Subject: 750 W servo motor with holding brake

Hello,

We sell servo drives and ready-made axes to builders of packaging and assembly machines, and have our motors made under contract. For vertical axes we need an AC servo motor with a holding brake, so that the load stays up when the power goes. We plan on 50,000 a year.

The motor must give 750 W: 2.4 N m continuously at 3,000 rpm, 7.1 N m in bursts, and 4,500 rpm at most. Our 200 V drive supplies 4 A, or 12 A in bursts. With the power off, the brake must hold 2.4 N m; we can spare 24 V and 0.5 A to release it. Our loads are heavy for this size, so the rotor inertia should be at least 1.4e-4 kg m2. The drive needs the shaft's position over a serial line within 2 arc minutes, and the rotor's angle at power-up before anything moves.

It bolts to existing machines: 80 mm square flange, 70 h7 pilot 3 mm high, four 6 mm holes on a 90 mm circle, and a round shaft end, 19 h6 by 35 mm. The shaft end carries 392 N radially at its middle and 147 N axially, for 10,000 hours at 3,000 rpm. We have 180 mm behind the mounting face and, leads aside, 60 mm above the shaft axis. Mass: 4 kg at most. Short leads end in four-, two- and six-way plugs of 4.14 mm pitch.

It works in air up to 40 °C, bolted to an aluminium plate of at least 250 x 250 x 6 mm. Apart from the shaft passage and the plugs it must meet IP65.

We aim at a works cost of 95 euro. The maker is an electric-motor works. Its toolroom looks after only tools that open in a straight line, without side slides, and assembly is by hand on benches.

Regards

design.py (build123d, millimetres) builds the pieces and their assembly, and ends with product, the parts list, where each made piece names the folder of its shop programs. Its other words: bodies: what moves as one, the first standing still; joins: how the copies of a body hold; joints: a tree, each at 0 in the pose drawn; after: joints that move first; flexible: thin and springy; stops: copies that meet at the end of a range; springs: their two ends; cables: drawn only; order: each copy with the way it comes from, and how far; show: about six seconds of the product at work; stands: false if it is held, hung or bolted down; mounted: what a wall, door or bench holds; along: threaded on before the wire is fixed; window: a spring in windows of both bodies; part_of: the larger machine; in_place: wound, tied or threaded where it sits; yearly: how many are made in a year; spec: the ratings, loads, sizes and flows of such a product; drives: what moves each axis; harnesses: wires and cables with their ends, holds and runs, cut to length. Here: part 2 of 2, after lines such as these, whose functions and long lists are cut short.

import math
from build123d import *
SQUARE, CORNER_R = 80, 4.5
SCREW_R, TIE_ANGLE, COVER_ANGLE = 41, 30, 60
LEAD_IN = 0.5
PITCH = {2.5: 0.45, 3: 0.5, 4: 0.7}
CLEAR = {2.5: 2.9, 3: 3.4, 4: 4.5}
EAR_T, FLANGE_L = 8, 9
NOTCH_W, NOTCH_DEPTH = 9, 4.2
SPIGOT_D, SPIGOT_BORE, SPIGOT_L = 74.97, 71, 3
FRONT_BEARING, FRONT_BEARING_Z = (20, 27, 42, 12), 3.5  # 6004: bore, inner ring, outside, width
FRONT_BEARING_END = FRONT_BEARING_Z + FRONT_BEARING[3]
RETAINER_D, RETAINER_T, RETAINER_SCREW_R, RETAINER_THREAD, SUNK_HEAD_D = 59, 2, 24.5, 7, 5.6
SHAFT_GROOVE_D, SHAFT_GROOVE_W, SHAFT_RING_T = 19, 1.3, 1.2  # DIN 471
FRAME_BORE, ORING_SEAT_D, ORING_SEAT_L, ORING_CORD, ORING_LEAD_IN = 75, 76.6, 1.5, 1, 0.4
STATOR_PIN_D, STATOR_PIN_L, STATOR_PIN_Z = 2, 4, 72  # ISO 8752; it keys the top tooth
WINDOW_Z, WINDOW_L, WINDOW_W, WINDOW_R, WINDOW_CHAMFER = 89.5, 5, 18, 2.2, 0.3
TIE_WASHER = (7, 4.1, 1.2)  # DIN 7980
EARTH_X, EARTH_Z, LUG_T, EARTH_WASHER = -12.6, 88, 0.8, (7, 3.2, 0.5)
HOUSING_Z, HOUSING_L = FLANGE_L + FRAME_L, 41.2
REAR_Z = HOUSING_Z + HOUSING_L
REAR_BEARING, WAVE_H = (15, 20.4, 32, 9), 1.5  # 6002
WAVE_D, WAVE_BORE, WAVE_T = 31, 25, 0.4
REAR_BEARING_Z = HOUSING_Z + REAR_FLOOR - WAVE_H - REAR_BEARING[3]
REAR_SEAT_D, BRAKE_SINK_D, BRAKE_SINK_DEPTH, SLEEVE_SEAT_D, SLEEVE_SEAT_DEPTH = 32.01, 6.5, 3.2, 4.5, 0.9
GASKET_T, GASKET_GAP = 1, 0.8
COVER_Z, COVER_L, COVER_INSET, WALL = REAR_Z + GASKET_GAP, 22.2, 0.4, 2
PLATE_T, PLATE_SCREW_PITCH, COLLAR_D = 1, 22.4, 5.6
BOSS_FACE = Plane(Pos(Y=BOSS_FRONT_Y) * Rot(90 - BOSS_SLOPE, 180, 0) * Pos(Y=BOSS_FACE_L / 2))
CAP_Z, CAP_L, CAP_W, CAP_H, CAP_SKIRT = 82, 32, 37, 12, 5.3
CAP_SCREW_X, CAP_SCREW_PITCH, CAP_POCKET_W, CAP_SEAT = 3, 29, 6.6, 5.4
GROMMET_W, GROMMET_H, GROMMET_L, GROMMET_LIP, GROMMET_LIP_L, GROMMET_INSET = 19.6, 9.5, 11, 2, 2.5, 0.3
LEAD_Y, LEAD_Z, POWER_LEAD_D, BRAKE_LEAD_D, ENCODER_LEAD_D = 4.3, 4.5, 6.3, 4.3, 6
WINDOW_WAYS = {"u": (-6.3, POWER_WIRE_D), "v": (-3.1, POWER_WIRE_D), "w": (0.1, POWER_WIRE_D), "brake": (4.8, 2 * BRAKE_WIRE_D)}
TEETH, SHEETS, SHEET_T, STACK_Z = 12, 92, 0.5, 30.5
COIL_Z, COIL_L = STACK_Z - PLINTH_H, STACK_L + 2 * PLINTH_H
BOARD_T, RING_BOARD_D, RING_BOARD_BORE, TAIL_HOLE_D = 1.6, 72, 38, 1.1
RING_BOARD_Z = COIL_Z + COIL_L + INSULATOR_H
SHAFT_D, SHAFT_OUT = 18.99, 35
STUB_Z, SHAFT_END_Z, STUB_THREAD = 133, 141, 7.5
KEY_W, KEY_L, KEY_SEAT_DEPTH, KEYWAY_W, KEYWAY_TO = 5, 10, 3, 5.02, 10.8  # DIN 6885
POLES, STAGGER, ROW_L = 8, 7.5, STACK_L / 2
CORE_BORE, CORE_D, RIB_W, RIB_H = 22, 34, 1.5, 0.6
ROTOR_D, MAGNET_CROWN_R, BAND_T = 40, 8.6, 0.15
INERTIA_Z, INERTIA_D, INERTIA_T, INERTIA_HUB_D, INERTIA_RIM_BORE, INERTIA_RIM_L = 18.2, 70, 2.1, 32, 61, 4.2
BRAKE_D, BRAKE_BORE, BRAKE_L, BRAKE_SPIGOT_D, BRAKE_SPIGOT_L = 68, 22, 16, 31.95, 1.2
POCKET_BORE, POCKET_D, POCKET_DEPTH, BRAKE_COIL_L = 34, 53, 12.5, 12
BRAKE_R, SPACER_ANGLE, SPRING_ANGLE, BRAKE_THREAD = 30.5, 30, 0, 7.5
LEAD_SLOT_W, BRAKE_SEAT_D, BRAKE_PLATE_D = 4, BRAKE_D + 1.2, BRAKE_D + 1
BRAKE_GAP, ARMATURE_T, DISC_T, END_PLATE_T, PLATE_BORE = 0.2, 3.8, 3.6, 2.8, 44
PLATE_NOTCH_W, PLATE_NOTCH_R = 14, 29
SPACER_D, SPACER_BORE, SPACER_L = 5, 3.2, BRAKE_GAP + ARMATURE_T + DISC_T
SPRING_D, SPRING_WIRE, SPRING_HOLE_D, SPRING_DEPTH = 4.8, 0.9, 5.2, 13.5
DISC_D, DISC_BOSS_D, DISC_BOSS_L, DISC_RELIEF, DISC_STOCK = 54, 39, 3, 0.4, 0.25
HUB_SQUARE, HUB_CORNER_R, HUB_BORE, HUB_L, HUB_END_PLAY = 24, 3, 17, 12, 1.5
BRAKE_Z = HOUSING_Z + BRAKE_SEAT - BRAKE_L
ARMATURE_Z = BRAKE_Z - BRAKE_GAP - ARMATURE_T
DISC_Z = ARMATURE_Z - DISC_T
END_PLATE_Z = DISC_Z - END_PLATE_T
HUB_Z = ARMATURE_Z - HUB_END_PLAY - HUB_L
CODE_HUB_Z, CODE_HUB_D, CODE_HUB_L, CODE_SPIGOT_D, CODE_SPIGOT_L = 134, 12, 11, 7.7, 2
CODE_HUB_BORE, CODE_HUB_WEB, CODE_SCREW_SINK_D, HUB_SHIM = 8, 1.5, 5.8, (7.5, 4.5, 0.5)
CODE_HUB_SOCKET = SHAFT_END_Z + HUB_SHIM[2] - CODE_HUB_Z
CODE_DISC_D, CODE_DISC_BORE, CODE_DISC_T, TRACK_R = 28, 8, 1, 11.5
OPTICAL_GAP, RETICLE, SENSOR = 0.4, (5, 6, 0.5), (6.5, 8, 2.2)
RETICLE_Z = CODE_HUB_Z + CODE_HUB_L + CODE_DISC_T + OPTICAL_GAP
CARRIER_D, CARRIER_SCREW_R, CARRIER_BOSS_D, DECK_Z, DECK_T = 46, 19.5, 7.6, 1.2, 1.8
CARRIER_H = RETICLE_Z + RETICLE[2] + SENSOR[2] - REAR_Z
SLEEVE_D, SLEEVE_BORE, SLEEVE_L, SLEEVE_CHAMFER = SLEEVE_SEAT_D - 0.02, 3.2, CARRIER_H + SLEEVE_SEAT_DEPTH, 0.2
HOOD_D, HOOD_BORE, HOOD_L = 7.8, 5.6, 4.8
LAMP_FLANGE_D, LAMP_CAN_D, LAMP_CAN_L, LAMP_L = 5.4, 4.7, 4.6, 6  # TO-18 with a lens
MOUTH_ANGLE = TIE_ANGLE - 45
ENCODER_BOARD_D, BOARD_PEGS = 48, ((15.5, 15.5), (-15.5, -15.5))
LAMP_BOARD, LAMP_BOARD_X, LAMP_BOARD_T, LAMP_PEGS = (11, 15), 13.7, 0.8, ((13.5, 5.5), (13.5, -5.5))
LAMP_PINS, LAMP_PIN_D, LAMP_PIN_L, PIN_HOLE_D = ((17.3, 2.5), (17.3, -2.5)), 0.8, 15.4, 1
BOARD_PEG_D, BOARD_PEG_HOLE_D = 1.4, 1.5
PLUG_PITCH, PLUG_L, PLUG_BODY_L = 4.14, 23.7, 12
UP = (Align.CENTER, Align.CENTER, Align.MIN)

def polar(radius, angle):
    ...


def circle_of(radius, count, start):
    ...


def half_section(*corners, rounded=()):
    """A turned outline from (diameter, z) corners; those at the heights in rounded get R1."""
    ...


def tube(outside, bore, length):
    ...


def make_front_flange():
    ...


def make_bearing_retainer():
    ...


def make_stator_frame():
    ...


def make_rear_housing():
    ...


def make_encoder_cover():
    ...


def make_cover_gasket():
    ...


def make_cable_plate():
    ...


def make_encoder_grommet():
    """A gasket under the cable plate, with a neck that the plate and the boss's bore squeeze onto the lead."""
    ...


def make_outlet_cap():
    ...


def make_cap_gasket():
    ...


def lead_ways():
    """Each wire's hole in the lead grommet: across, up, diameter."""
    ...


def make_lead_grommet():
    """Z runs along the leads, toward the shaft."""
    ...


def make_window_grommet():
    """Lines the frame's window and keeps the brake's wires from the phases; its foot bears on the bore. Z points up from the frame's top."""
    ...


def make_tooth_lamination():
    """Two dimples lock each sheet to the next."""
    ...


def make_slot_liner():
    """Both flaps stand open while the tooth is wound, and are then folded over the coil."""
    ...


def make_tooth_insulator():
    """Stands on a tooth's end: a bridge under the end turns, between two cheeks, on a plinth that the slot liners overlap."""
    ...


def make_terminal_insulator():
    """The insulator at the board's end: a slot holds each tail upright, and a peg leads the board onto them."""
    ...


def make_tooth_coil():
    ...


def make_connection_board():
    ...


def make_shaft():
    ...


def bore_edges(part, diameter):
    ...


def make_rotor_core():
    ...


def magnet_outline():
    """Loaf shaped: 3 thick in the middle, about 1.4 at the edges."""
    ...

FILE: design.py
def make_magnet():
    with BuildPart() as magnet:
        extrude(magnet_outline(), amount=ROW_L - 0.1)
    return magnet.part


def make_magnet_band():
    """Drawn taut over the crowns of one row."""
    with BuildPart() as band:
        for grown, mode in ((BAND_T, Mode.ADD), (0, Mode.SUBTRACT)):
            with BuildSketch():
                RegularPolygon(ROTOR_D / 2 - MAGNET_CROWN_R, POLES)
                offset(amount=MAGNET_CROWN_R + grown)
            extrude(amount=ROW_L - 1, mode=mode)
    return band.part


def make_inertia_ring():
    """Its rim reaches forward over the bearing retainer; its back stands 2.5 from the end turns."""
    with BuildPart() as ring:
        length = STACK_Z - INERTIA_Z
        revolve(half_section((CORE_BORE, 0), (INERTIA_RIM_BORE, 0), (INERTIA_RIM_BORE, -INERTIA_RIM_L), (INERTIA_D, -INERTIA_RIM_L),
                             (INERTIA_D, INERTIA_T), (INERTIA_HUB_D, INERTIA_T), (INERTIA_HUB_D, length), (CORE_BORE, length)), Axis.Z)
        fillet(ShapeList(bore_edges(ring, INERTIA_HUB_D)).sort_by(Axis.Z)[0], 1)
        chamfer(bore_edges(ring, CORE_BORE), LEAD_IN)
    return ring.part


# ---------------------------------------------------------------- brake
def coil_pocket():
    with BuildSketch() as pocket:
        Circle(POCKET_D / 2)
        Circle(POCKET_BORE / 2, mode=Mode.SUBTRACT)
        with Locations((0, BRAKE_R)):
            Rectangle(LEAD_SLOT_W, 12)
    return pocket.sketch


def make_brake_body():
    with BuildPart() as body:
        Cylinder(BRAKE_D / 2, BRAKE_L, align=UP)
        Cylinder(BRAKE_SPIGOT_D / 2, BRAKE_L + BRAKE_SPIGOT_L, align=UP)
        chamfer(body.edges().sort_by(Axis.Z)[-1], 0.3)
        Hole(BRAKE_BORE / 2)
        extrude(coil_pocket(), amount=POCKET_DEPTH, mode=Mode.SUBTRACT)
        with PolarLocations(BRAKE_R, 6, SPRING_ANGLE):
            Cylinder(SPRING_HOLE_D / 2, SPRING_DEPTH, align=UP, mode=Mode.SUBTRACT)
        with PolarLocations(BRAKE_R, 3, SPACER_ANGLE):  # tapped in front for the spacers, and behind for the housing
            Hole((3 - PITCH[3]) / 2)
            with Locations((0, 0, 0), (0, 0, BRAKE_L - BRAKE_THREAD)):
                Cylinder(3 / 2, BRAKE_THREAD, align=UP, mode=Mode.SUBTRACT)
    return body.part


def make_brake_coil():
    return tube(POCKET_D - 0.4, POCKET_BORE + 0.4, BRAKE_COIL_L)


def brake_plate_outline(guided):
    """Notched for the coil's leads; the armature is also forked round the spacers."""
    with BuildSketch() as plate:
        Circle(BRAKE_PLATE_D / 2)
        with PolarLocations(PLATE_NOTCH_R, 1, 90):
            RectangleRounded(12, PLATE_NOTCH_W, 2, align=(Align.MIN, Align.CENTER), mode=Mode.SUBTRACT)
        if guided:
            with PolarLocations(BRAKE_R + 3.8, 3, SPACER_ANGLE):
                SlotCenterToCenter(8, SPACER_D + 0.2, mode=Mode.SUBTRACT)
        fillet([v for v in plate.vertices() if math.hypot(v.X, v.Y) > BRAKE_D / 2 and abs(v.Y) > 0.01], 1)
    return plate.sketch


def make_brake_armature():
    """It covers both poles of the brake body."""
    with BuildPart() as armature:
        extrude(brake_plate_outline(True), amount=ARMATURE_T)
        Hole(BRAKE_BORE / 2)
    return armature.part


def make_brake_end_plate():
    with BuildPart() as plate:
        extrude(brake_plate_outline(False), amount=END_PLATE_T)
        Hole(PLATE_BORE / 2)
        with PolarLocations(BRAKE_R, 3, SPACER_ANGLE):
            Hole(SPACER_BORE / 2)
    return plate.part


def make_brake_spacer():
    return tube(SPACER_D, SPACER_BORE, SPACER_L)


def make_brake_spring():
    return tube(SPRING_D, SPRING_D - 2 * SPRING_WIRE, SPRING_DEPTH + BRAKE_GAP)


def friction_disc_pressing():
    """Only the outer ring rubs; a boss lengthens the square hole through the end plate."""
    square, stock = HUB_SQUARE + 0.2, DISC_STOCK
    with BuildPart() as disc:
        revolve(half_section((0, -DISC_BOSS_L), (DISC_BOSS_D - 1, -DISC_BOSS_L), (DISC_BOSS_D, DISC_RELIEF), (PLATE_BORE - 1, DISC_RELIEF),
                             (PLATE_BORE, 0), (PLATE_BORE, -stock), (DISC_D, -stock), (DISC_D, DISC_RELIEF), (DISC_D - 0.2, DISC_T + stock),
                             (PLATE_BORE, DISC_T + stock), (PLATE_BORE - 1, DISC_T - DISC_RELIEF), (0, DISC_T - DISC_RELIEF)), Axis.Z)
        for length in (DISC_T, -DISC_BOSS_L - DISC_RELIEF):
            with BuildSketch(Plane.XY.offset(DISC_RELIEF)):
                RectangleRounded(square, square, HUB_CORNER_R, rotation=45)
            extrude(amount=length, taper=-0.6, mode=Mode.SUBTRACT)
        chamfer(disc.faces().sort_by(Axis.Z)[0].inner_wires()[0].edges(), LEAD_IN)
    return disc.part


def make_friction_disc():
    with BuildPart() as disc:
        add(friction_disc_pressing())
        with Locations((0, 0, -1), (0, 0, DISC_T)):
            add(tube(DISC_D + 2, PLATE_BORE - 2, 1), mode=Mode.SUBTRACT)
    return disc.part


def make_brake_hub():
    with BuildPart() as hub:
        with BuildSketch():
            RectangleRounded(HUB_SQUARE, HUB_SQUARE, HUB_CORNER_R, rotation=45)
        extrude(amount=HUB_L - LEAD_IN)
        with BuildSketch(Plane.XY.offset(HUB_L - LEAD_IN)):  # lead-in for the disc, with a land for the punch
            RectangleRounded(HUB_SQUARE - 0.4, HUB_SQUARE - 0.4, HUB_CORNER_R - 0.2, rotation=45)
        extrude(amount=LEAD_IN, taper=45)
        Hole(HUB_BORE / 2)
        chamfer(bore_edges(hub, HUB_BORE), LEAD_IN)
        Box(KEYWAY_TO, KEYWAY_W, HUB_L, align=(Align.MIN, Align.CENTER, Align.MIN), mode=Mode.SUBTRACT)
    return hub.part


# ---------------------------------------------------------------- encoder
def make_encoder_hub():
    with BuildPart() as hub:
        Cylinder(CODE_HUB_D / 2, CODE_HUB_L, align=UP)
        Cylinder(CODE_SPIGOT_D / 2, CODE_HUB_L + CODE_SPIGOT_L, align=UP)
        Cylinder(CODE_HUB_BORE / 2, CODE_HUB_SOCKET, align=UP, mode=Mode.SUBTRACT)
        chamfer([*hub.edges().group_by(Axis.Z)[0], *hub.edges().group_by(Axis.Z)[-1]], 0.3)
        with Locations((0, 0, CODE_HUB_SOCKET + CODE_HUB_WEB)):
            Cylinder(CODE_SCREW_SINK_D / 2, CODE_HUB_L, align=UP, mode=Mode.SUBTRACT)
        Hole(CLEAR[3] / 2)
    return hub.part


def make_hub_shim():
    return tube(*HUB_SHIM)


def make_code_disc():
    """Its bore has 0.15 a side on the hub, so that it can be centred by its tracks before the adhesive is cured."""
    return tube(CODE_DISC_D, CODE_DISC_BORE, CODE_DISC_T)


def make_reticle():
    with BuildPart() as reticle:
        Box(*RETICLE, align=UP)
    return reticle.part


def make_photodiode_array():
    with BuildPart() as array:
        Box(*SENSOR, align=UP)
    return array.part


def make_encoder_lamp():
    with BuildPart() as lamp:
        Cylinder(LAMP_FLANGE_D / 2, 0.3, align=UP)
        Cylinder(LAMP_CAN_D / 2, LAMP_CAN_L, align=UP)
        with Locations((0, 0, LAMP_L)):
            Sphere(2, align=(Align.CENTER, Align.CENTER, Align.MAX))
    return lamp.part


def make_carrier_sleeve():
    """A hollow dowel: it locates the read head in the housing, and takes the screw's load off the plastic."""
    with BuildPart() as sleeve:
        add(tube(SLEEVE_D, SLEEVE_BORE, SLEEVE_L))
        chamfer(ShapeList(bore_edges(sleeve, SLEEVE_D)).sort_by(Axis.Z)[0], SLEEVE_CHAMFER)
    return sleeve.part


def carrier_holes():
    with BuildPart() as holes:
        with PolarLocations(CARRIER_SCREW_R, 2, 90):
            Cone(SLEEVE_D / 2 + 0.18, SLEEVE_D / 2 + 0.04, CARRIER_H, align=UP)
    return holes.part


def make_encoder_carrier():
    """C-shaped, so that it slides in past the disc; the deck carries the lamp."""
    rise, deck = CARRIER_H - DECK_Z, Plane.XY.offset(DECK_Z)
    with BuildPart() as carrier:
        inside = CARRIER_D - 2 * WALL - 0.4
        revolve(half_section((inside, 0), (CARRIER_D, 0), (CARRIER_D, DECK_Z), (CARRIER_D - 0.3, CARRIER_H),
                             (inside + 0.3, CARRIER_H), (inside, DECK_Z)), Axis.Z)
        with BuildSketch(deck) as bosses:
            with PolarLocations(CARRIER_SCREW_R, 2, 90):
                Circle(CARRIER_BOSS_D / 2)
                Rectangle(2.6, CARRIER_BOSS_D, align=(Align.MIN, Align.CENTER))
            Circle(CARRIER_D / 2 - 0.05, mode=Mode.INTERSECT)
        extrude(amount=rise, taper=0.8)
        extrude(bosses.sketch, amount=-DECK_Z)
        with BuildSketch(deck):
            Circle(CARRIER_D / 2 - 1)
            with PolarLocations(CARRIER_D / 2, 1, MOUTH_ANGLE + 180):
                SlotCenterToCenter(CARRIER_D, CODE_HUB_D + 3, mode=Mode.SUBTRACT)
        extrude(amount=DECK_T)
        with BuildSketch(deck.offset(rise)):
            with PolarLocations(CODE_HUB_D, 1, MOUTH_ANGLE + 180):
                Rectangle(CARRIER_D, CODE_DISC_D + 1.6, align=(Align.MIN, Align.CENTER))
        mouth = extrude(amount=-rise, taper=1, mode=Mode.SUBTRACT)
        extrude(mouth.faces().sort_by(Axis.Z)[0], amount=DECK_Z, mode=Mode.SUBTRACT)
        with BuildSketch(deck):  # the lamp's hood
            with Locations((TRACK_R, 0)):
                Circle(HOOD_D / 2)
        extrude(amount=HOOD_L, taper=1)
        with BuildSketch(deck):
            with Locations((TRACK_R, 0)):
                Circle(HOOD_BORE / 2)
            with Locations(*LAMP_PINS):
                Circle(0.7)
        extrude(amount=HOOD_L, taper=1, mode=Mode.SUBTRACT)
        add(carrier_holes(), mode=Mode.SUBTRACT)
        for plane, pegs, length in ((deck, LAMP_PEGS, -1), (deck.offset(rise), BOARD_PEGS, BOARD_T)):
            with BuildSketch(plane):
                with Locations(*pegs):
                    Circle(BOARD_PEG_D / 2)
            extrude(amount=length, taper=1)
    return carrier.part


def make_encoder_board():
    with BuildPart() as board:
        Cylinder(ENCODER_BOARD_D / 2, BOARD_T, align=UP)
        with PolarLocations(CARRIER_SCREW_R, 2, 90):
            Hole(3.2 / 2)
        with Locations(*BOARD_PEGS):
            Hole(BOARD_PEG_HOLE_D / 2)
        with Locations(*LAMP_PINS):
            Hole(PIN_HOLE_D / 2)
    return board.part


def make_lamp_board():
    with BuildPart() as board:
        with Locations((LAMP_BOARD_X, 0)):
            Box(*LAMP_BOARD, LAMP_BOARD_T, align=UP)
        with Locations(*LAMP_PEGS):
            Hole(BOARD_PEG_HOLE_D / 2)
        with Locations(*LAMP_PINS):
            Hole(PIN_HOLE_D / 2)
    return board.part


def make_lamp_pin():
    with BuildPart() as pin:
        Cylinder(LAMP_PIN_D / 2, LAMP_PIN_L, align=UP)
    return pin.part


# ---------------------------------------------------------------- standard parts
def make_bearing_ring(bore, outside, width, seat):
    with BuildPart() as ring:
        add(tube(outside, bore, width))
        chamfer(bore_edges(ring, seat), 0.5)
    return ring.part


def make_socket_screw(size, length):
    head, key = {3: (5.5, 2.5), 4: (7, 3)}[size]
    with BuildPart() as screw:
        revolve(half_section((0, -length), (size - 0.8, -length), (size, 0.4 - length), (size, 0), (head, 0),
                             (head, 0.9 * size), (head - 0.2 * size, size), (0, size)), Axis.Z)
        with BuildSketch(Plane.XY.offset(size)):
            RegularPolygon(key / 2, 6, major_radius=False)
        extrude(amount=-0.55 * size, mode=Mode.SUBTRACT)
    return screw.part


def make_pan_screw(size, length, point=0.4):
    head, height = {2.2: (4.2, 1.8), 3: (5.6, 2.4)}[size]
    with BuildPart() as screw:
        revolve(half_section((0, -length), (size - 0.3 - 0.9 * point, -length), (size, point - length), (size, 0), (head, 0),
                             (head, height), (0, height)), Axis.Z)
        fillet(screw.edges().filter_by(GeomType.CIRCLE).sort_by(Axis.Z)[-1], 0.58 * height)
        with BuildSketch(Plane.XY.offset(height)):
            Rectangle(0.5 * head, 0.22 * size)
            Rectangle(0.22 * size, 0.5 * head)
        extrude(amount=-0.6 * height, mode=Mode.SUBTRACT)
    return screw.part


def make_sunk_screw(size, length):
    with BuildPart() as screw:
        revolve(half_section((0, -length), (size - 0.5, -length), (size, 0.25 - length), (size, (size - SUNK_HEAD_D) / 2),
                             (SUNK_HEAD_D, 0), (0, 0)), Axis.Z)
        with BuildSketch():
            RegularPolygon(0.3 * size, 6, major_radius=False)
        extrude(amount=-0.44 * size, mode=Mode.SUBTRACT)
    return screw.part


def make_stator_pin():
    with BuildPart() as pin:
        add(tube(STATOR_PIN_D + 0.04, STATOR_PIN_D - 0.8, STATOR_PIN_L))
        chamfer(bore_edges(pin, STATOR_PIN_D + 0.04), 0.2)
        Box(STATOR_PIN_D, 0.2, STATOR_PIN_L, align=(Align.MIN, Align.CENTER, Align.MIN), mode=Mode.SUBTRACT)
    return pin.part


def make_tie_washer():
    with BuildPart() as washer:
        add(tube(*TIE_WASHER))
        Box(TIE_WASHER[0], 0.4, TIE_WASHER[2], align=(Align.MIN, Align.CENTER, Align.MIN), mode=Mode.SUBTRACT)
    return washer.part


def make_retaining_ring(outside, bore, thickness, lug_r):
    with BuildPart() as ring:
        spread = math.degrees(3.4 / lug_r)
        with BuildSketch():
            Circle(outside / 2)
            Circle(bore / 2, mode=Mode.SUBTRACT)
            Rectangle(outside, 3, align=(Align.MIN, Align.CENTER), mode=Mode.SUBTRACT)
            with Locations(polar(lug_r, spread), polar(lug_r, -spread)):
                Circle(1.8)
                Circle(1, mode=Mode.SUBTRACT)
        extrude(amount=thickness)
    return ring.part


def make_wave_washer():
    """Three waves that press on the bearing and on the floor of its seat."""
    steps = 12
    swing = (WAVE_H + 0.04 - WAVE_T) / 2
    with BuildPart() as wave:
        for k in range(steps + 1):
            with BuildSketch(Plane.XZ.rotated((0, 0, 120 * k / steps))):
                with Locations(((WAVE_D + WAVE_BORE) / 4, WAVE_H / 2 + swing * math.cos(2 * math.pi * k / steps))):
                    Rectangle((WAVE_D - WAVE_BORE) / 2, WAVE_T)
        loft()
    with BuildPart() as washer:
        with PolarLocations(0, 3):
            add(wave.part)
    return washer.part


def make_earth_washer():
    return tube(*EARTH_WASHER)


def make_o_ring():
    with BuildPart() as ring:
        Torus((ORING_SEAT_D + SPIGOT_D) / 4, ORING_CORD / 2)
    return ring.part


def make_key():
    with BuildPart() as key:
        with BuildSketch(Plane.YZ):
            SlotOverall(KEY_L, KEY_W, rotation=90)
        extrude(amount=KEY_W)
    return key.part


def plug_ways(columns, rows):
    return [((c - (columns - 1) / 2) * PLUG_PITCH, (r - (rows - 1) / 2) * PLUG_PITCH) for r in range(rows) for c in range(columns)]


def make_plug(columns, rows):
    """The wires enter at z = 0; the latch lies on +Y."""
    wide, high = columns * PLUG_PITCH + 1.5, rows * PLUG_PITCH + 1.5
    with BuildPart() as plug:
        with BuildSketch():
            RectangleRounded(wide, high, 0.5)
        extrude(amount=PLUG_BODY_L)
        with BuildSketch():
            with Locations(*plug_ways(columns, rows)):
                RectangleRounded(3.7, 3.7, 0.8)
        extrude(amount=PLUG_L)
        with BuildSketch(Plane.YZ):
            with Locations((high / 2, 0)):
                Polygon((0, 8.5), (1.4, 8.5), (2, 2), (3.2, 2), (2.5, 9), (2.5, 18), (1.6, 19.5), (0.5, 17.5), (1.4, 17.5),
                        (1.4, 10.5), (0, 10.5), align=None)
        extrude(amount=1.8, both=True)
        with Locations(*plug_ways(columns, rows)):
            Hole(1.2, PLUG_BODY_L - 2)
            with Locations((0, 0, PLUG_BODY_L)):
                Cylinder(1.2, PLUG_L, align=UP, mode=Mode.SUBTRACT)
                Cylinder(0.6, PLUG_L - PLUG_BODY_L - 1, align=UP)
    return plug.part


# ---------------------------------------------------------------- assembly
MOTOR = Location(Plane(origin=(0, 0, SQUARE / 2), x_dir=(0, -1, 0), z_dir=(-1, 0, 0)))
FLIP = Rot(X=180)
CAP = Pos(-CAP_Z, 0, SQUARE + GASKET_GAP)
GROMMET = CAP * Pos(CAP_L / 2 - GROMMET_INSET - GROMMET_L, 0, LEAD_Z) * Location(Plane.YZ)
WINDOW = Pos(-WINDOW_Z, 0, SQUARE)
GLAND = MOTOR * Pos(Z=COVER_Z) * Location(BOSS_FACE)
POWER_PLUG = Location(Plane(origin=(-82, -22, 111.5), x_dir=(0, 0.2, 1), z_dir=(0.35, -1, 0.2)))
ENCODER_PLUG = Location(Plane(origin=(-77.5, 2, 112.3), x_dir=(0, -1, 0), z_dir=(1, 0, 0.5)))
BRAKE_PLUG = Location(Plane(origin=(-90, 12, 99.3), x_dir=(-0.5, -1, 0), z_dir=(1, -0.5, 0)))


def at(z, xy=(0, 0), turn=0):
    return MOTOR * Pos(*xy, z) * Rot(Z=turn)


def point(place, x=0, y=0, z=0):
    return [round(v, 3) for v in (place * Pos(x, y, z)).position]


def heading(place, x=0, y=0, z=0):
    return [round(v, 4) for v in (place * Pos(x, y, z)).position - place.position]


TOOTH_ANGLES = [360 / TEETH * k for k in range(TEETH)]
ROWS = [(STACK_Z, 0), (STACK_Z + ROW_L, STAGGER)]
SPRINGS = circle_of(BRAKE_R, 6, SPRING_ANGLE)

if __name__ == "__main__":
    lamination, liner, insulator, coil = make_tooth_lamination(), make_slot_liner(), make_tooth_insulator(), make_tooth_coil()
    core, magnet, band, o_ring = make_rotor_core(), make_magnet(), make_magnet_band(), make_o_ring()
    spring, spacer, lamp_pin = make_brake_spring(), make_brake_spacer(), make_lamp_pin()
    flange_screw, tie_screw, brake_screw = make_socket_screw(4, 12), make_socket_screw(4, 50), make_socket_screw(3, 18)
    cover_screw, cap_screw, carrier_screw = make_pan_screw(3, 30), make_pan_screw(3, 10), make_pan_screw(3, 20)
    spacer_screw, plate_screw = make_pan_screw(3, 16), make_pan_screw(2.2, 6.5, 1.7)
    terminal_insulator, sleeve = make_terminal_insulator(), make_carrier_sleeve()
    retainer_screw, tie_washer = make_sunk_screw(2.5, 8), make_tie_washer()
    tooth_sides = Pos(), Pos(Z=COIL_L) * FLIP
    assembly = Compound(children=[
        at(FLANGE_L) * make_stator_frame(),  # Stator frame-1
        at(0) * make_front_flange(),  # Front flange-1
        at(HOUSING_Z) * make_rear_housing(),  # Rear housing-1
        *[at(z) * o_ring for z in (FLANGE_L + ORING_SEAT_L / 2, HOUSING_Z - ORING_SEAT_L / 2)],  # Housing O-ring
        *[at(NOTCH_DEPTH, xy) * FLIP * flange_screw for xy in circle_of(SCREW_R, 4, TIE_ANGLE)],  # Flange screw
        *[at(REAR_Z, xy) * tie_washer for xy in circle_of(SCREW_R, 4, TIE_ANGLE)],  # Tie washer
        *[at(REAR_Z + TIE_WASHER[2], xy) * tie_screw for xy in circle_of(SCREW_R, 4, TIE_ANGLE)],  # Tie screw
        *[at(STACK_Z + k * SHEET_T, turn=a) * lamination for a in TOOTH_ANGLES for k in range(SHEETS)],  # Tooth lamination
        *[at(COIL_Z, turn=a) * side * liner for a in TOOTH_ANGLES for side in tooth_sides],  # Slot liner
        *[at(COIL_Z, turn=a) * FLIP * insulator for a in TOOTH_ANGLES],  # Tooth insulator
        *[at(COIL_Z + COIL_L, turn=a) * terminal_insulator for a in TOOTH_ANGLES],  # Terminal insulator
        *[at(COIL_Z, turn=a) * coil for a in TOOTH_ANGLES],  # Tooth coil
        at(RING_BOARD_Z) * make_connection_board(),  # Connection board-1
        Pos(-STATOR_PIN_Z, 0, SQUARE - STATOR_PIN_L) * make_stator_pin(),  # Stator pin-1
        WINDOW * make_window_grommet(),  # Window grommet-1
        at(0) * make_shaft(),  # Shaft-1
        at(INERTIA_Z) * make_inertia_ring(),  # Inertia ring-1
        *[at(z, turn=a) * core for z, a in ROWS],  # Rotor core
        *[at(z + 0.05, turn=a + 360 / POLES * k) * magnet for z, a in ROWS for k in range(POLES)],  # Magnet
        *[at(z + 0.5, turn=a) * band for z, a in ROWS],  # Magnet band
        at(FRONT_BEARING_Z) * make_bearing_ring(*FRONT_BEARING[:2], FRONT_BEARING[3], FRONT_BEARING[0]),  # Front bearing inner-1
        at(FRONT_BEARING_Z) * make_bearing_ring(*FRONT_BEARING[1:], FRONT_BEARING[2]),  # Front bearing outer-1
        at(FRONT_BEARING_END) * make_bearing_retainer(),  # Bearing retainer-1
        *[at(FRONT_BEARING_END + RETAINER_T, xy) * retainer_screw for xy in circle_of(RETAINER_SCREW_R, 4, 45)],  # Retainer screw
        at(FRONT_BEARING_Z - SHAFT_RING_T, turn=270) * make_retaining_ring(23.6, SHAFT_GROOVE_D, SHAFT_RING_T, 12),  # Shaft circlip-1
        at(REAR_BEARING_Z) * make_bearing_ring(*REAR_BEARING[:2], REAR_BEARING[3], REAR_BEARING[0]),  # Rear bearing inner-1
        at(REAR_BEARING_Z) * make_bearing_ring(*REAR_BEARING[1:], REAR_BEARING[2]),  # Rear bearing outer-1
        at(REAR_BEARING_Z + REAR_BEARING[3]) * make_wave_washer(),  # Wave washer-1
        at(HUB_Z + HUB_L / 2, (HUB_BORE / 2 - KEY_SEAT_DEPTH, 0)) * make_key(),  # Key-1
        at(HUB_Z) * make_brake_hub(),  # Brake hub-1
        at(BRAKE_Z) * make_brake_body(),  # Brake body-1
        at(BRAKE_Z + POCKET_DEPTH - BRAKE_COIL_L) * make_brake_coil(),  # Brake coil-1
        *[at(BRAKE_Z - BRAKE_GAP, xy) * spring for xy in SPRINGS],  # Brake spring
        *[at(DISC_Z, xy) * spacer for xy in circle_of(BRAKE_R, 3, SPACER_ANGLE)],  # Brake spacer
        at(ARMATURE_Z) * make_brake_armature(),  # Brake armature-1
        at(DISC_Z) * make_friction_disc(),  # Friction disc-1
        at(END_PLATE_Z) * make_brake_end_plate(),  # Brake end plate-1
        *[at(END_PLATE_Z, xy) * FLIP * spacer_screw for xy in circle_of(BRAKE_R, 3, SPACER_ANGLE)],  # Spacer screw
        *[at(REAR_Z - BRAKE_SINK_DEPTH, xy) * brake_screw for xy in circle_of(BRAKE_R, 3, SPACER_ANGLE)],  # Brake screw
        at(SHAFT_END_Z) * make_hub_shim(),  # Hub shim-1
        at(CODE_HUB_Z) * make_encoder_hub(),  # Encoder hub-1
        at(CODE_HUB_Z + CODE_HUB_L) * make_code_disc(),  # Code disc-1
        at(CODE_HUB_Z + CODE_HUB_SOCKET + CODE_HUB_WEB) * make_socket_screw(3, 8),  # Hub screw-1
        at(REAR_Z) * make_encoder_carrier(),  # Encoder carrier-1
        *[at(REAR_Z - SLEEVE_SEAT_DEPTH, xy) * sleeve for xy in circle_of(CARRIER_SCREW_R, 2, 90)],  # Carrier sleeve
        at(REAR_Z + DECK_Z - LAMP_BOARD_T) * make_lamp_board(),  # Lamp board-1
        at(REAR_Z + DECK_Z, (TRACK_R, 0)) * make_encoder_lamp(),  # Encoder lamp-1
        *[at(REAR_Z, xy) * lamp_pin for xy in LAMP_PINS],  # Lamp pin
        at(REAR_Z + CARRIER_H) * make_encoder_board(),  # Encoder board-1
        at(RETICLE_Z + RETICLE[2], (TRACK_R, 0)) * make_photodiode_array(),  # Photodiode array-1
        at(RETICLE_Z, (TRACK_R, 0)) * make_reticle(),  # Reticle-1
        *[at(REAR_Z + CARRIER_H + BOARD_T, xy) * carrier_screw for xy in circle_of(CARRIER_SCREW_R, 2, 90)],  # Carrier screw
        at(REAR_Z) * make_cover_gasket(),  # Cover gasket-1
        at(COVER_Z) * make_encoder_cover(),  # Encoder cover-1
        *[at(COVER_Z + COVER_L, xy) * cover_screw for xy in circle_of(SCREW_R, 4, COVER_ANGLE)],  # Cover screw
        GLAND * make_encoder_grommet(),  # Encoder grommet-1
        GLAND * Pos(Z=GASKET_GAP) * make_cable_plate(),  # Cable plate-1
        *[GLAND * Pos(side * PLATE_SCREW_PITCH / 2, 0, GASKET_GAP + PLATE_T) * plate_screw for side in (1, -1)],  # Plate screw
        Pos(-EARTH_Z, -EARTH_X, SQUARE + LUG_T) * make_earth_washer(),  # Earth washer-1
        Pos(-EARTH_Z, -EARTH_X, SQUARE + LUG_T + EARTH_WASHER[2]) * make_pan_screw(3, 5),  # Earth screw-1
        CAP * Pos(Z=-GASKET_GAP) * make_cap_gasket(),  # Cap gasket-1
        GROMMET * make_lead_grommet(),  # Lead grommet-1
        CAP * make_outlet_cap(),  # Outlet cap-1
        *[CAP * Pos(CAP_SCREW_X, side * CAP_SCREW_PITCH / 2, CAP_SEAT) * cap_screw for side in (-1, 1)],  # Cap screw
        POWER_PLUG * make_plug(2, 2),  # Power plug-1
        BRAKE_PLUG * make_plug(2, 1),  # Brake plug-1
        ENCODER_PLUG * make_plug(3, 2),  # Encoder plug-1
    ])


def copies(name, last, first=1):
    return [f"{name}-{k}" for k in range(first, last + 1)]


def made(name, material, finish, **more):
    return {name: {"folder": name.lower().replace(" ", "_"), "material": material, "finish": finish, **more}}


def put(names, way, travel):
    return {"put": [names] if isinstance(names, str) else names, "from": way, "travel": travel}


FRONT, REAR, ABOVE = [1, 0, 0], [-1, 0, 0], [0, 0, 1]
STACKS = [copies("Tooth lamination", SHEETS * (k + 1), SHEETS * k + 1) for k in range(TEETH)]
LOCKED_SCREWS = [("Flange screw", 4, "Stator frame-1"), ("Tie screw", 4, "Stator frame-1"), ("Cap screw", 2, "Stator frame-1"),
                 ("Brake screw", 3, "Brake body-1"), ("Carrier screw", 2, "Rear housing-1"), ("Cover screw", 4, "Rear housing-1"),
                 ("Spacer screw", 3, "Brake body-1"), ("Hub screw", 1, "Shaft-1"), ("Retainer screw", 4, "Front flange-1")]


def tooth_joins(k):
    """The impregnating resin bonds the interlocked sheets, the liners, the insulators and the coil."""
    stack, coil, terminal = STACKS[k], f"Tooth coil-{k + 1}", f"Terminal insulator-{k + 1}"
    return [*[[a, b, "glue"] for a, b in zip(stack, stack[1:])],
            *[[liner, stack[SHEETS // 2], "glue"] for liner in copies("Slot liner", 2 * k + 2, 2 * k + 1)],
            [f"Tooth insulator-{k + 1}", stack[0], "glue"], [terminal, stack[-1], "glue"],
            [coil, terminal, "glue"], [coil, "Connection board-1", "solder"],
            [stack[SHEETS // 2], STACKS[k - 1][SHEETS // 2], "weld"],
            [stack[0], "Stator frame-1", "glue"]]  # the hot frame is shrunk and bonded onto every sheet


def tooth_steps(k):
    place = at(0, turn=TOOTH_ANGLES[k])
    return {"group": f"tooth {k + 1}", "steps": [
        {"put": STACKS[k][:1]}, *[put(sheet, REAR, 2) for sheet in STACKS[k][1:]],  # stacked in the die
        put(f"Slot liner-{2 * k + 1}", heading(place, y=1), 10), put(f"Slot liner-{2 * k + 2}", heading(place, y=-1), 10),
        put(f"Tooth insulator-{k + 1}", FRONT, 10), put(f"Terminal insulator-{k + 1}", REAR, 10),
        {"put": [f"Tooth coil-{k + 1}"], "in_place": "wound"}]}


def plug_end(name, place, ways):
    return {"on": name, "drawn": name, "by": f"Mini-Fit {ways}", "at": point(place), "out": heading(place, z=-1),
            "row": heading(place, x=1), "after": name, "fitted_in_place": True}


def cap_hold(y):
    """Where a lead's wires leave their holes and its sleeve begins."""
    return {"by": "Lead grommet-1", "at": point(GROMMET, y, 0, GROMMET_L - 1), "along": FRONT, "after": "Lead grommet-1"}


def window_hold(way):
    return {"by": "Window grommet-1", "at": point(WINDOW, 0, WINDOW_WAYS[way][0], -2), "along": ABOVE, "after": "Window grommet-1"}


def through_grommet(wire):
    x, y, _ = lead_ways()[wire]
    return [point(GROMMET, x, y, z) for z in (0, 3)]


def knot(*points):
    curve = Spline(*points)
    steps = round(curve.length / 4)
    return [point(Pos(curve @ (k / steps))) for k in range(1, steps + 1)]


POWER_KNOT = knot((-66, -4.3, 85.3), (-61, -5, 86.3), (-57.5, -8.5, 91.5), (-61, -10.5, 96.5), (-68, -10, 98), (-80, -4, 97), (-95, 5, 96.5),
                  (-110, 10, 95.5), (-124, 8, 99.5), (-132, -4, 108), (-128, -14, 116), (-117, -17, 116.5), (-104, -14, 113), (-93, -12, 110))
BRAKE_KNOT = knot((-66, 4.3, 85.3), (-61, 4.5, 86.3), (-58, 6, 91.5), (-61, 9, 96.5), (-68, 15, 98.5), (-82, 26, 100), (-96, 33, 101),
                  (-108, 32, 101.5), (-112, 24, 101), (-106, 18, 100), (-99, 16, 99))

# The screened lead keeps an inner radius of 15
ENCODER_KNOT = knot((-142.2, 0, 87.5), (-138.5, 0, 92.8), (-131, 0, 98.3), (-113, 5, 102), (-98, 12.5, 105.5), (-82, 17, 108),
                    (-66, 9.5, 106.5), (-61, -4, 105), (-67.5, -22, 105), (-85, -40, 104.7), (-107, -36.5, 104.7), (-114.5, -18.5, 104.5),
                    (-106, -3.5, 106), (-92.5, 1.3, 107))
ENCODER_CORES = [("+5V", "4", "white"), ("GND", "5", "black"), ("PS+", "2", "blue"), ("PS-", "3", "violet"), ("SHIELD", "6", "grey")]

product = {
    "name": "AC servo motor, 80 mm flange, 750 W, with holding brake",
    "yearly": 50000,
    "pieces": {
        **made("Stator frame", "aluminium 6063-T6", "aluminium"),
        **made("Front flange", "aluminium A380", "#b0b3b8 cast aluminium"),
        **made("Rear housing", "aluminium A380", "#a4a7ab cast aluminium"),
        **made("Encoder cover", "PBT-GF30 V0", "black plastic"),
        **made("Outlet cap", "PBT-GF30 V0", "black plastic"),
        **made("Cable plate", "steel DC01", "black paint"),
        **made("Cover gasket", "silicone", "#e6e3d4 rubber"),
        **made("Cap gasket", "silicone", "#e6e3d4 rubber"),
        **made("Encoder grommet", "rubber NBR", "black rubber"),
        **made("Lead grommet", "rubber NBR", "black rubber"),
        **made("Window grommet", "rubber NBR", "black rubber"),
        **made("Bearing retainer", "steel DC01", "zinc steel"),
        **made("Tooth lamination", "electrical steel M400-50A", "steel"),
        **made("Slot liner", "PET", "white plastic"),  # oriented polyester film for class B, IEC 60674
        **made("Tooth insulator", "PBT-GF30 V0", "#e8e2cf plastic"),
        **made("Terminal insulator", "PBT-GF30 V0", "#e8e2cf plastic"),
        **made("Tooth coil", "copper", "copper", flexible=True),  # enamelled wire; pliant while it is wound, rigid once impregnated
        **made("Connection board", "FR4", "green"),
        **made("Shaft", "steel C45", "steel"),
        **made("Rotor core", "sintered steel", "steel"),
        **made("Inertia ring", "sintered steel", "steel"),
        **made("Brake hub", "sintered steel", "steel"),
        **made("Brake body", "sintered steel", "blackened steel"),  # carbon-free, soft-magnetic iron powder
        **made("Brake armature", "mild steel S235", "zinc steel"),
        **made("Brake end plate", "mild steel S235", "zinc steel"),
        **made("Brake spacer", "stainless steel 303", "stainless steel"),
        **made("Brake spring", "spring steel", "steel"),
        **made("Friction disc", "bakelite", "#5a4632 plastic"),  # a friction compound bound with phenolic resin
        **made("Encoder hub", "brass C360", "brass"),
        **made("Encoder carrier", "PBT-GF30 V0", "black plastic"),
        **made("Carrier sleeve", "brass C360", "brass"),
        **made("Encoder board", "FR4", "green"),
        **made("Lamp board", "FR4", "green"),
        **made("Lamp pin", "brass C260", "tin"),
        "Magnet": {"bought": "arc magnet NdFeB N45SH, 12.6 x 3 x 22.9, nickel plated", "material": "neodymium", "finish": "nickel", "grams": 5.3},
        "Magnet band": {"bought": "glass-fibre banding tape with epoxy, 0.15 thick", "material": "glass fibre", "finish": "#c9c08a plastic", "grams": 0.7},
        "Brake coil": {"bought": "encapsulated solenoid coil 24 V DC 10 W with leads", "material": "copper", "finish": "#b8742c plastic", "grams": 77},
        "Code disc": {"bought": "glass encoder disc 28 x 8 x 1: 1024 lines, once-a-turn sine and cosine tracks, index, and a clear monitor track",
                      "material": "glass", "finish": "clear", "grams": 1.4},
        "Reticle": {"bought": "glass reticle 5 x 6 x 0.5 for that disc: two gratings a quarter pitch apart, three track windows, index slit",
                    "material": "glass", "finish": "clear", "grams": 0.04},
        "Photodiode array": {"bought": "six-element photodiode array, common cathode, ceramic LCC 6.5 x 8 x 2.2 with window, rated to 125 C",
                             "material": "ceramic", "finish": "gold", "grams": 0.3},
        "Encoder lamp": {"bought": "point-source LED 650 nm 2 V 20 mA, collimated within 1 degree, TO-18 can with lens, rated to 125 C",
                         "material": "steel", "finish": "gold", "grams": 0.3},
        "Hub shim": {"bought": "shim ring 4.5 x 7.5 x 0.5, picked from 0.1 to 1 in steps of 0.05", "material": "spring steel", "finish": "steel", "grams": 0.1},
        # The bearings are sealed and greased, and are drawn as two rings each
        "Front bearing inner": {"bought": "BEARING 6004-2RS C3", "material": "bearing steel 100Cr6", "finish": "steel"},
        "Front bearing outer": {"bought": "BEARING 6004-2RS C3", "material": "bearing steel 100Cr6", "finish": "steel"},
        "Rear bearing inner": {"bought": "BEARING 6002-2RS C3", "material": "bearing steel 100Cr6", "finish": "steel"},
        "Rear bearing outer": {"bought": "BEARING 6002-2RS C3", "material": "bearing steel 100Cr6", "finish": "steel"},
        "Stator pin": {"bought": "spring pin ISO 8752 2 x 4", "material": "spring steel", "finish": "blackened steel", "grams": 0.06},
        "Tie washer": {"bought": "spring washer DIN 7980 M4", "material": "spring steel", "finish": "blackened steel", "grams": 0.2},
        "Shaft circlip": {"bought": "circlip DIN 471 20 x 1.2", "material": "spring steel", "finish": "blackened steel", "grams": 1.3, "flexible": True},
        "Wave washer": {"bought": "wave spring washer 31 x 25 x 0.4, 60 N at 1.5 high, 2.6 free", "material": "spring steel", "finish": "blackened steel", "grams": 0.8, "flexible": True},
        "Housing O-ring": {"bought": "ORING 75x1", "material": "rubber NBR"},
        "Key": {"bought": "parallel key DIN 6885 A 5 x 5 x 10", "material": "steel C45", "finish": "steel", "grams": 1.8},
        "Flange screw": {"bought": "ISO4762 M4x12", "finish": "blackened steel"},
        "Tie screw": {"bought": "ISO4762 M4x50", "finish": "blackened steel"},
        "Brake screw": {"bought": "ISO4762 M3x18"},
        "Retainer screw": {"bought": "ISO10642 M2.5x8"},
        "Spacer screw": {"bought": "ISO7045 M3x16"},
        "Hub screw": {"bought": "ISO4762 M3x8"},
        "Carrier screw": {"bought": "ISO7045 M3x20"},
        "Cover screw": {"bought": "ISO7045 M3x30", "finish": "blackened steel"},
        "Cap screw": {"bought": "ISO7045 M3x10", "finish": "blackened steel"},
        "Earth washer": {"bought": "DIN137 M3"},
        "Earth screw": {"bought": "ISO7045 M3x5"},
        "Plate screw": {"bought": "TAPPING 2.2x6.5"},
        "Power plug": {"bought": "plug Mini-Universal MATE-N-LOK 172167-1, 4-way, with crimp pins, 600 V 9 A", "material": "PA6", "finish": "white plastic", "grams": 2.3},
        "Brake plug": {"bought": "plug Mini-Universal MATE-N-LOK 172165-1, 2-way, with crimp pins", "material": "PA6", "finish": "white plastic", "grams": 1.3},
        "Encoder plug": {"bought": "plug Mini-Universal MATE-N-LOK 172168-1, 6-way, with crimp pins", "material": "PA6", "finish": "white plastic", "grams": 3.1},
    },
    "bodies": {
        "stator": ["Stator frame-1"],
        "rotor": ["Shaft-1", "Inertia ring-1", *copies("Rotor core", 2), *copies("Magnet", 2 * POLES), *copies("Magnet band", 2),
                  "Front bearing inner-1", "Rear bearing inner-1", "Shaft circlip-1", "Key-1", "Brake hub-1",
                  "Friction disc-1",  # it also floats along the hub, within the brake's gap
                  "Hub shim-1", "Encoder hub-1", "Code disc-1", "Hub screw-1"],
        "armature": ["Brake armature-1"],
    },
    "joins": [
        *[join for k in range(TEETH) for join in tooth_joins(k)],
        *[[name, "Shaft-1", "press"] for name in ("Inertia ring-1", *copies("Rotor core", 2), "Front bearing inner-1", "Rear bearing inner-1")],
        ["Brake hub-1", "Shaft-1", "glue"],  # retaining compound; the key carries the torque
        *[[f"Magnet-{k + 1}", f"Rotor core-{k // POLES + 1}", "glue"] for k in range(2 * POLES)],
        *[[f"Magnet band-{k + 1}", f"Magnet-{k * POLES + 1}", "glue"] for k in range(2)],
        ["Brake coil-1", "Brake body-1", "glue"],
        ["Stator pin-1", "Stator frame-1", "press"],
        ["Window grommet-1", "Stator frame-1", "glue"],  # sealant, which also bonds the wires in their holes
        ["Encoder hub-1", "Shaft-1", "glue"],  # retaining compound takes up the slip fit's play
        ["Code disc-1", "Encoder hub-1", "glue"],
        *[[name, "Encoder carrier-1", "glue"] for name in (*copies("Carrier sleeve", 2), "Encoder board-1")],
        ["Photodiode array-1", "Encoder board-1", "solder"],
        ["Reticle-1", "Photodiode array-1", "glue"],
        ["Encoder lamp-1", "Lamp board-1", "solder"],
        ["Lamp board-1", "Encoder carrier-1", "glue"],
        *[[pin, board, "solder"] for pin in copies("Lamp pin", 2) for board in ("Lamp board-1", "Encoder board-1")],
        # Medium-strength thread locker, which a driver undoes; it also seals the cap screws' through holes
        *[[screw, tapped, "glue"] for name, count, tapped in LOCKED_SCREWS for screw in copies(name, count)],
    ],
    "joints": [
        {"name": "brake", "type": "slide", "on": "stator", "moves": "armature", "at": point(at(ARMATURE_Z)), "axis": REAR, "range": [0, BRAKE_GAP]},
        {"name": "shaft", "type": "hinge", "on": "stator", "moves": "rotor", "at": point(MOTOR), "axis": FRONT, "after": {"brake": BRAKE_GAP}},
    ],
    "stops": [{"joint": "brake", "at": 0, "between": ["Brake armature-1", "Friction disc-1"]},
              {"joint": "brake", "at": BRAKE_GAP, "between": ["Brake armature-1", "Brake body-1"]}],
    "springs": [{"copy": name, "from": ["stator", point(at(BRAKE_Z + SPRING_DEPTH, xy))], "to": ["armature", point(at(BRAKE_Z - BRAKE_GAP, xy))]}
                for name, xy in zip(copies("Brake spring", 6), SPRINGS)],
    "drives": [{"joint": "shaft", "by": ["Tooth coil-1", "Magnet-1"], "rated": 2.4, "peak": 7.1, "speed": 27000, "brake": True}],
    # Supply, all from the separate servo drive, which also holds the fuses, the overload protection and the stop circuit:
    #   U, V, W   120 V between lines, 4 A (12 A peak)   power lead, connection board, twelve coils
    #   earth     power lead, lug under the earth screw in the frame
    #   24 V DC   0.42 A, from the brake relay           brake lead, brake coil
    #   5 V DC    under 0.2 A, and RS-485                encoder lead, encoder board, lamp pins, lamp board
    "harnesses": [
        {"name": "Power lead", "after": "Connection board-1",
         "ends": {**{phase: {"board": "Connection board-1", "ref": f"J{k}", "out": REAR} for k, phase in enumerate("uvw", 1)},
                  "earth": {"on": "Earth screw-1", "by": "ring M3", "at": [-EARTH_Z, -EARTH_X, SQUARE], "out": [0.25, -1, 0], "row": ABOVE,
                            "after": "Earth screw-1"},
                  "plug": plug_end("Power plug-1", POWER_PLUG, "2x2")},
         "holds": {**{f"{wire} window": window_hold(wire) for wire in "uvw"}, "grommet": cap_hold(-LEAD_Y)},
         # The earth wire has the most slack, so that a pull reaches it last
         "runs": [["u", 28, [-92.5, -15, 61], [-91, -8, 70], "u window"], ["v", 19, [-92.5, -7.5, 68], "v window"],
                  ["w", 20, [-92.5, 5, 67.5], "w window"],
                  *[{"via": [f"{wire} window", 26, [-86.5, WINDOW_WAYS[wire][0], 85.2], *through_grommet(wire), "grommet"], "dressed": True} for wire in "uvw"],
                  ["earth", 27, [-85.5, -5, 82], [-82.5, -8, 83], *through_grommet("earth"), "grommet"],
                  {"via": ["grommet", 173, *POWER_KNOT, "plug"], "cover": "sleeve", "dressed": True}],
         "wires": [["U", "plug.1", "u.1", "0.75 mm2 red silicone", 4], ["V", "plug.2", "v.1", "0.75 mm2 white silicone", 4],
                   ["W", "plug.3", "w.1", "0.75 mm2 black silicone", 4], ["PE", "plug.4", "earth.1", "0.75 mm2 green-yellow silicone"]]},
        {"name": "Brake lead", "after": "@brake",
         "ends": {"coil": {"on": "Brake coil-1", "by": "lead", "at": point(at(BRAKE_Z + 7), y=POCKET_D / 2 - 0.2), "out": ABOVE,
                           "row": [0, 1, 0], "pitch": 1.8},
                  "plug": plug_end("Brake plug-1", BRAKE_PLUG, "2")},
         # The pair is laid as one run through its two holes in the lead grommet
         "holds": {"notch": {"by": "glue", "on": "Brake end plate-1", "at": point(at(DISC_Z), -4, PLATE_NOTCH_R + 1.8), "along": FRONT},
                   "window": window_hold("brake"), "grommet": cap_hold(LEAD_Y)},
         "runs": [["coil", 20, "notch", 13, "window", 27, [-86, 4.6, 85.5], "grommet"],
                  {"via": ["grommet", 110, *BRAKE_KNOT, "plug"], "cover": "sleeve", "dressed": True}],
         "wires": [["+24V", "plug.1", "coil.1", "AWG22 yellow silicone", 0.42], ["0V", "plug.2", "coil.2", "AWG22 yellow silicone", 0.42]]},
        {"name": "Encoder lead", "after": "Cover gasket-1",
         "ends": {"board": {"board": "Encoder board-1", "ref": "J1"},
                  "jacket": {"by": "strip", "on": "Encoder cover-1", "at": point(GLAND, z=-16), "along": heading(GLAND, z=-1)},
                  "plug": plug_end("Encoder plug-1", ENCODER_PLUG, "2x3")},
         "holds": {"grommet": {"by": "Encoder grommet-1", "at": point(GLAND), "along": heading(GLAND, z=1), "after": "Encoder grommet-1"}},
         "runs": [["board", 57, [-152, 31, 46], [-153, 25, 57], [-154, 12, 62], [-153, 3, 66], "jacket"],
                  {"via": ["jacket", 16, "grommet", 239, *ENCODER_KNOT, "plug"], "dressed": True}],
         "wires": [[net, f"board.{k}", f"jacket.{k}", f"AWG26 {colour} PVC 105 C", 0.2] for k, (net, _, colour) in enumerate(ENCODER_CORES, 1)],
         "cables": [{"kind": "4x0.14 screened cable PVC 105 C", "d": ENCODER_LEAD_D, "from": "plug", "to": "jacket",
                     "cores": [[net, pin, str(k), colour, 0.2] for k, (net, pin, colour) in enumerate(ENCODER_CORES, 1)]}]},
    ],
    "order": [
        *[tooth_steps(k) for k in range(TEETH)],
        # The phase wires are soldered, trimmed and inspected while both sides of the board are open
        {"group": "wired board", "steps": [{"put": ["Connection board-1"]}]},
        # The teeth are closed on a mandrel and their seams laser welded; with its board, the ring is then impregnated
        {"group": "wound stator", "steps": [
            {"put": ["@tooth 1"]}, *[put(f"@tooth {k}", REAR, 65) for k in range(2, TEETH + 1)], put("@wired board", REAR, 10)]},
        {"group": "rotor", "steps": [
            {"put": ["Shaft-1"]}, put("Inertia ring-1", REAR, 125), put("Rotor core-1", REAR, 115), put("Rotor core-2", REAR, 90),
            *[put(f"Magnet-{row * POLES + k + 1}", heading(at(0, turn=a + 360 / POLES * k), x=1), 25)
              for row, (_, a) in enumerate(ROWS) for k in range(POLES)],
            {"put": copies("Magnet band", 2), "in_place": "wound"},
            put("Key-1", heading(MOTOR, x=1), 35), put("Brake hub-1", REAR, 55)]},
        {"group": "front end", "steps": [
            {"put": ["Front flange-1"]}, put("Housing O-ring-1", REAR, 15), put(["Front bearing inner-1", "Front bearing outer-1"], REAR, 25),
            put("Bearing retainer-1", REAR, 10), put(copies("Retainer screw", 4), REAR, 15),
            put("@rotor", REAR, 60), put("Shaft circlip-1", FRONT, 45)]},
        # The disc is centred on a plug gauge while the screws are tightened; then the springs keep it there
        {"group": "brake", "steps": [
            {"put": ["Brake body-1"]}, put("Brake coil-1", FRONT, 20), put(copies("Brake spring", 6), FRONT, 20),
            put(copies("Brake spacer", 3), FRONT, 15), put("Brake armature-1", FRONT, 15), put("Friction disc-1", FRONT, 15),
            put("Brake end plate-1", FRONT, 15), put(copies("Spacer screw", 3), FRONT, 25)]},
        {"group": "rear end", "steps": [{"put": ["Rear housing-1"]}, put("Housing O-ring-2", FRONT, 10), put("Wave washer-1", FRONT, 50)]},
        {"group": "sensor board", "steps": [{"put": ["Encoder board-1"]}, put("Photodiode array-1", FRONT, 10), put("Reticle-1", FRONT, 10)]},
        {"group": "lamp", "steps": [{"put": ["Lamp board-1"]}, put("Encoder lamp-1", REAR, 10)]},
        # With the sleeves in a jig, the reticle is set to them within 0.02 under a microscope, and the adhesive is cured
        {"group": "encoder", "steps": [
            {"put": ["Encoder carrier-1"]}, put(copies("Carrier sleeve", 2), FRONT, 20), put("@sensor board", REAR, 15),
            put("@lamp", FRONT, 15), put(copies("Lamp pin", 2), REAR, 25)]},
        {"put": ["Stator frame-1"]}, put("Stator pin-1", ABOVE, 10),
        put("@wound stator", REAR, 80),  # along the pin, down to the hot frame's shoulder
        {"put": ["Window grommet-1"], "path": [[0, 0, -5], [-15, 0, 0]]},
        put("@front end", FRONT, 140), put(copies("Flange screw", 4), FRONT, 25),
        # The brake slides onto its hub in the open, the bearing is pressed on by its inner ring, and the housing slips over both
        put("@brake", REAR, 55), put(["Rear bearing inner-1", "Rear bearing outer-1"], REAR, 25),
        put("@rear end", REAR, 55), put(copies("Tie washer", 4), REAR, 10), put(copies("Tie screw", 4), REAR, 60),
        put(copies("Brake screw", 3), REAR, 30),
        put("Cap gasket-1", ABOVE, 10), put("Earth washer-1", ABOVE, 15), put("Earth screw-1", ABOVE, 15),
        put("Lead grommet-1", ABOVE, 15), put("Outlet cap-1", ABOVE, 15), put(copies("Cap screw", 2), ABOVE, 20),
        # The shim is picked to the measured height of the shaft's end, and sets the optical gap within 0.05
        put("Hub shim-1", REAR, 10), put("Encoder hub-1", REAR, 15), put("Hub screw-1", REAR, 15),
        # With the shaft turning in its own bearings, the disc is centred by its tracks within 0.003 (0.9 arc minutes) and cured by UV light
        put("Code disc-1", REAR, 10),
        # Once the head is screwed down, the offset from the rotor's poles and the once-a-turn error are measured and stored on its board
        {"put": ["@encoder"], "path": [[-1, 0, 0], heading(at(0, turn=MOUTH_ANGLE), x=70)]}, put(copies("Carrier screw", 2), REAR, 30),
        put("Cover gasket-1", REAR, 25), put("Encoder cover-1", REAR, 25), put(copies("Cover screw", 4), REAR, 35),
        put("Encoder grommet-1", heading(GLAND, z=1), 12), put("Cable plate-1", heading(GLAND, z=1), 12),
        put(copies("Plate screw", 2), heading(GLAND, z=1), 15),
        put(["Power plug-1", "Brake plug-1", "Encoder plug-1"], ABOVE, 20),
    ],
    "show": [{"move": {"brake": BRAKE_GAP}, "seconds": 0.5}, {"move": {"shaft": 1080}, "seconds": 2.5},
             {"move": {"shaft": 990}, "seconds": 0.7}, {"move": {"shaft": 900}, "seconds": 0.7},
             {"move": {"shaft": 0}, "seconds": 1.5}, {"move": {"brake": 0}, "seconds": 0.4}],
    # 200 V is the drive's supply, and IP65 leaves out the shaft passage and the leads' plug ends
    "spec": {"grams": 3500, "volts": 200, "watts": 750, "ip": 65, "mates": [["Front flange-1", "PCD 90"]],
             "loads": [{"on": "Shaft-1", "newtons": 392, "way": [0, 0, -1], "at": point(at(-SHAFT_OUT / 2))},
                       {"on": "Shaft-1", "newtons": 147, "way": REAR, "at": point(at(-SHAFT_OUT))},
                       {"joint": "shaft", "newton_metres": 7.1}]},
    "stands": False, "mounted": ["Front flange-1"], "part_of": "machine axis with a servo drive",
}
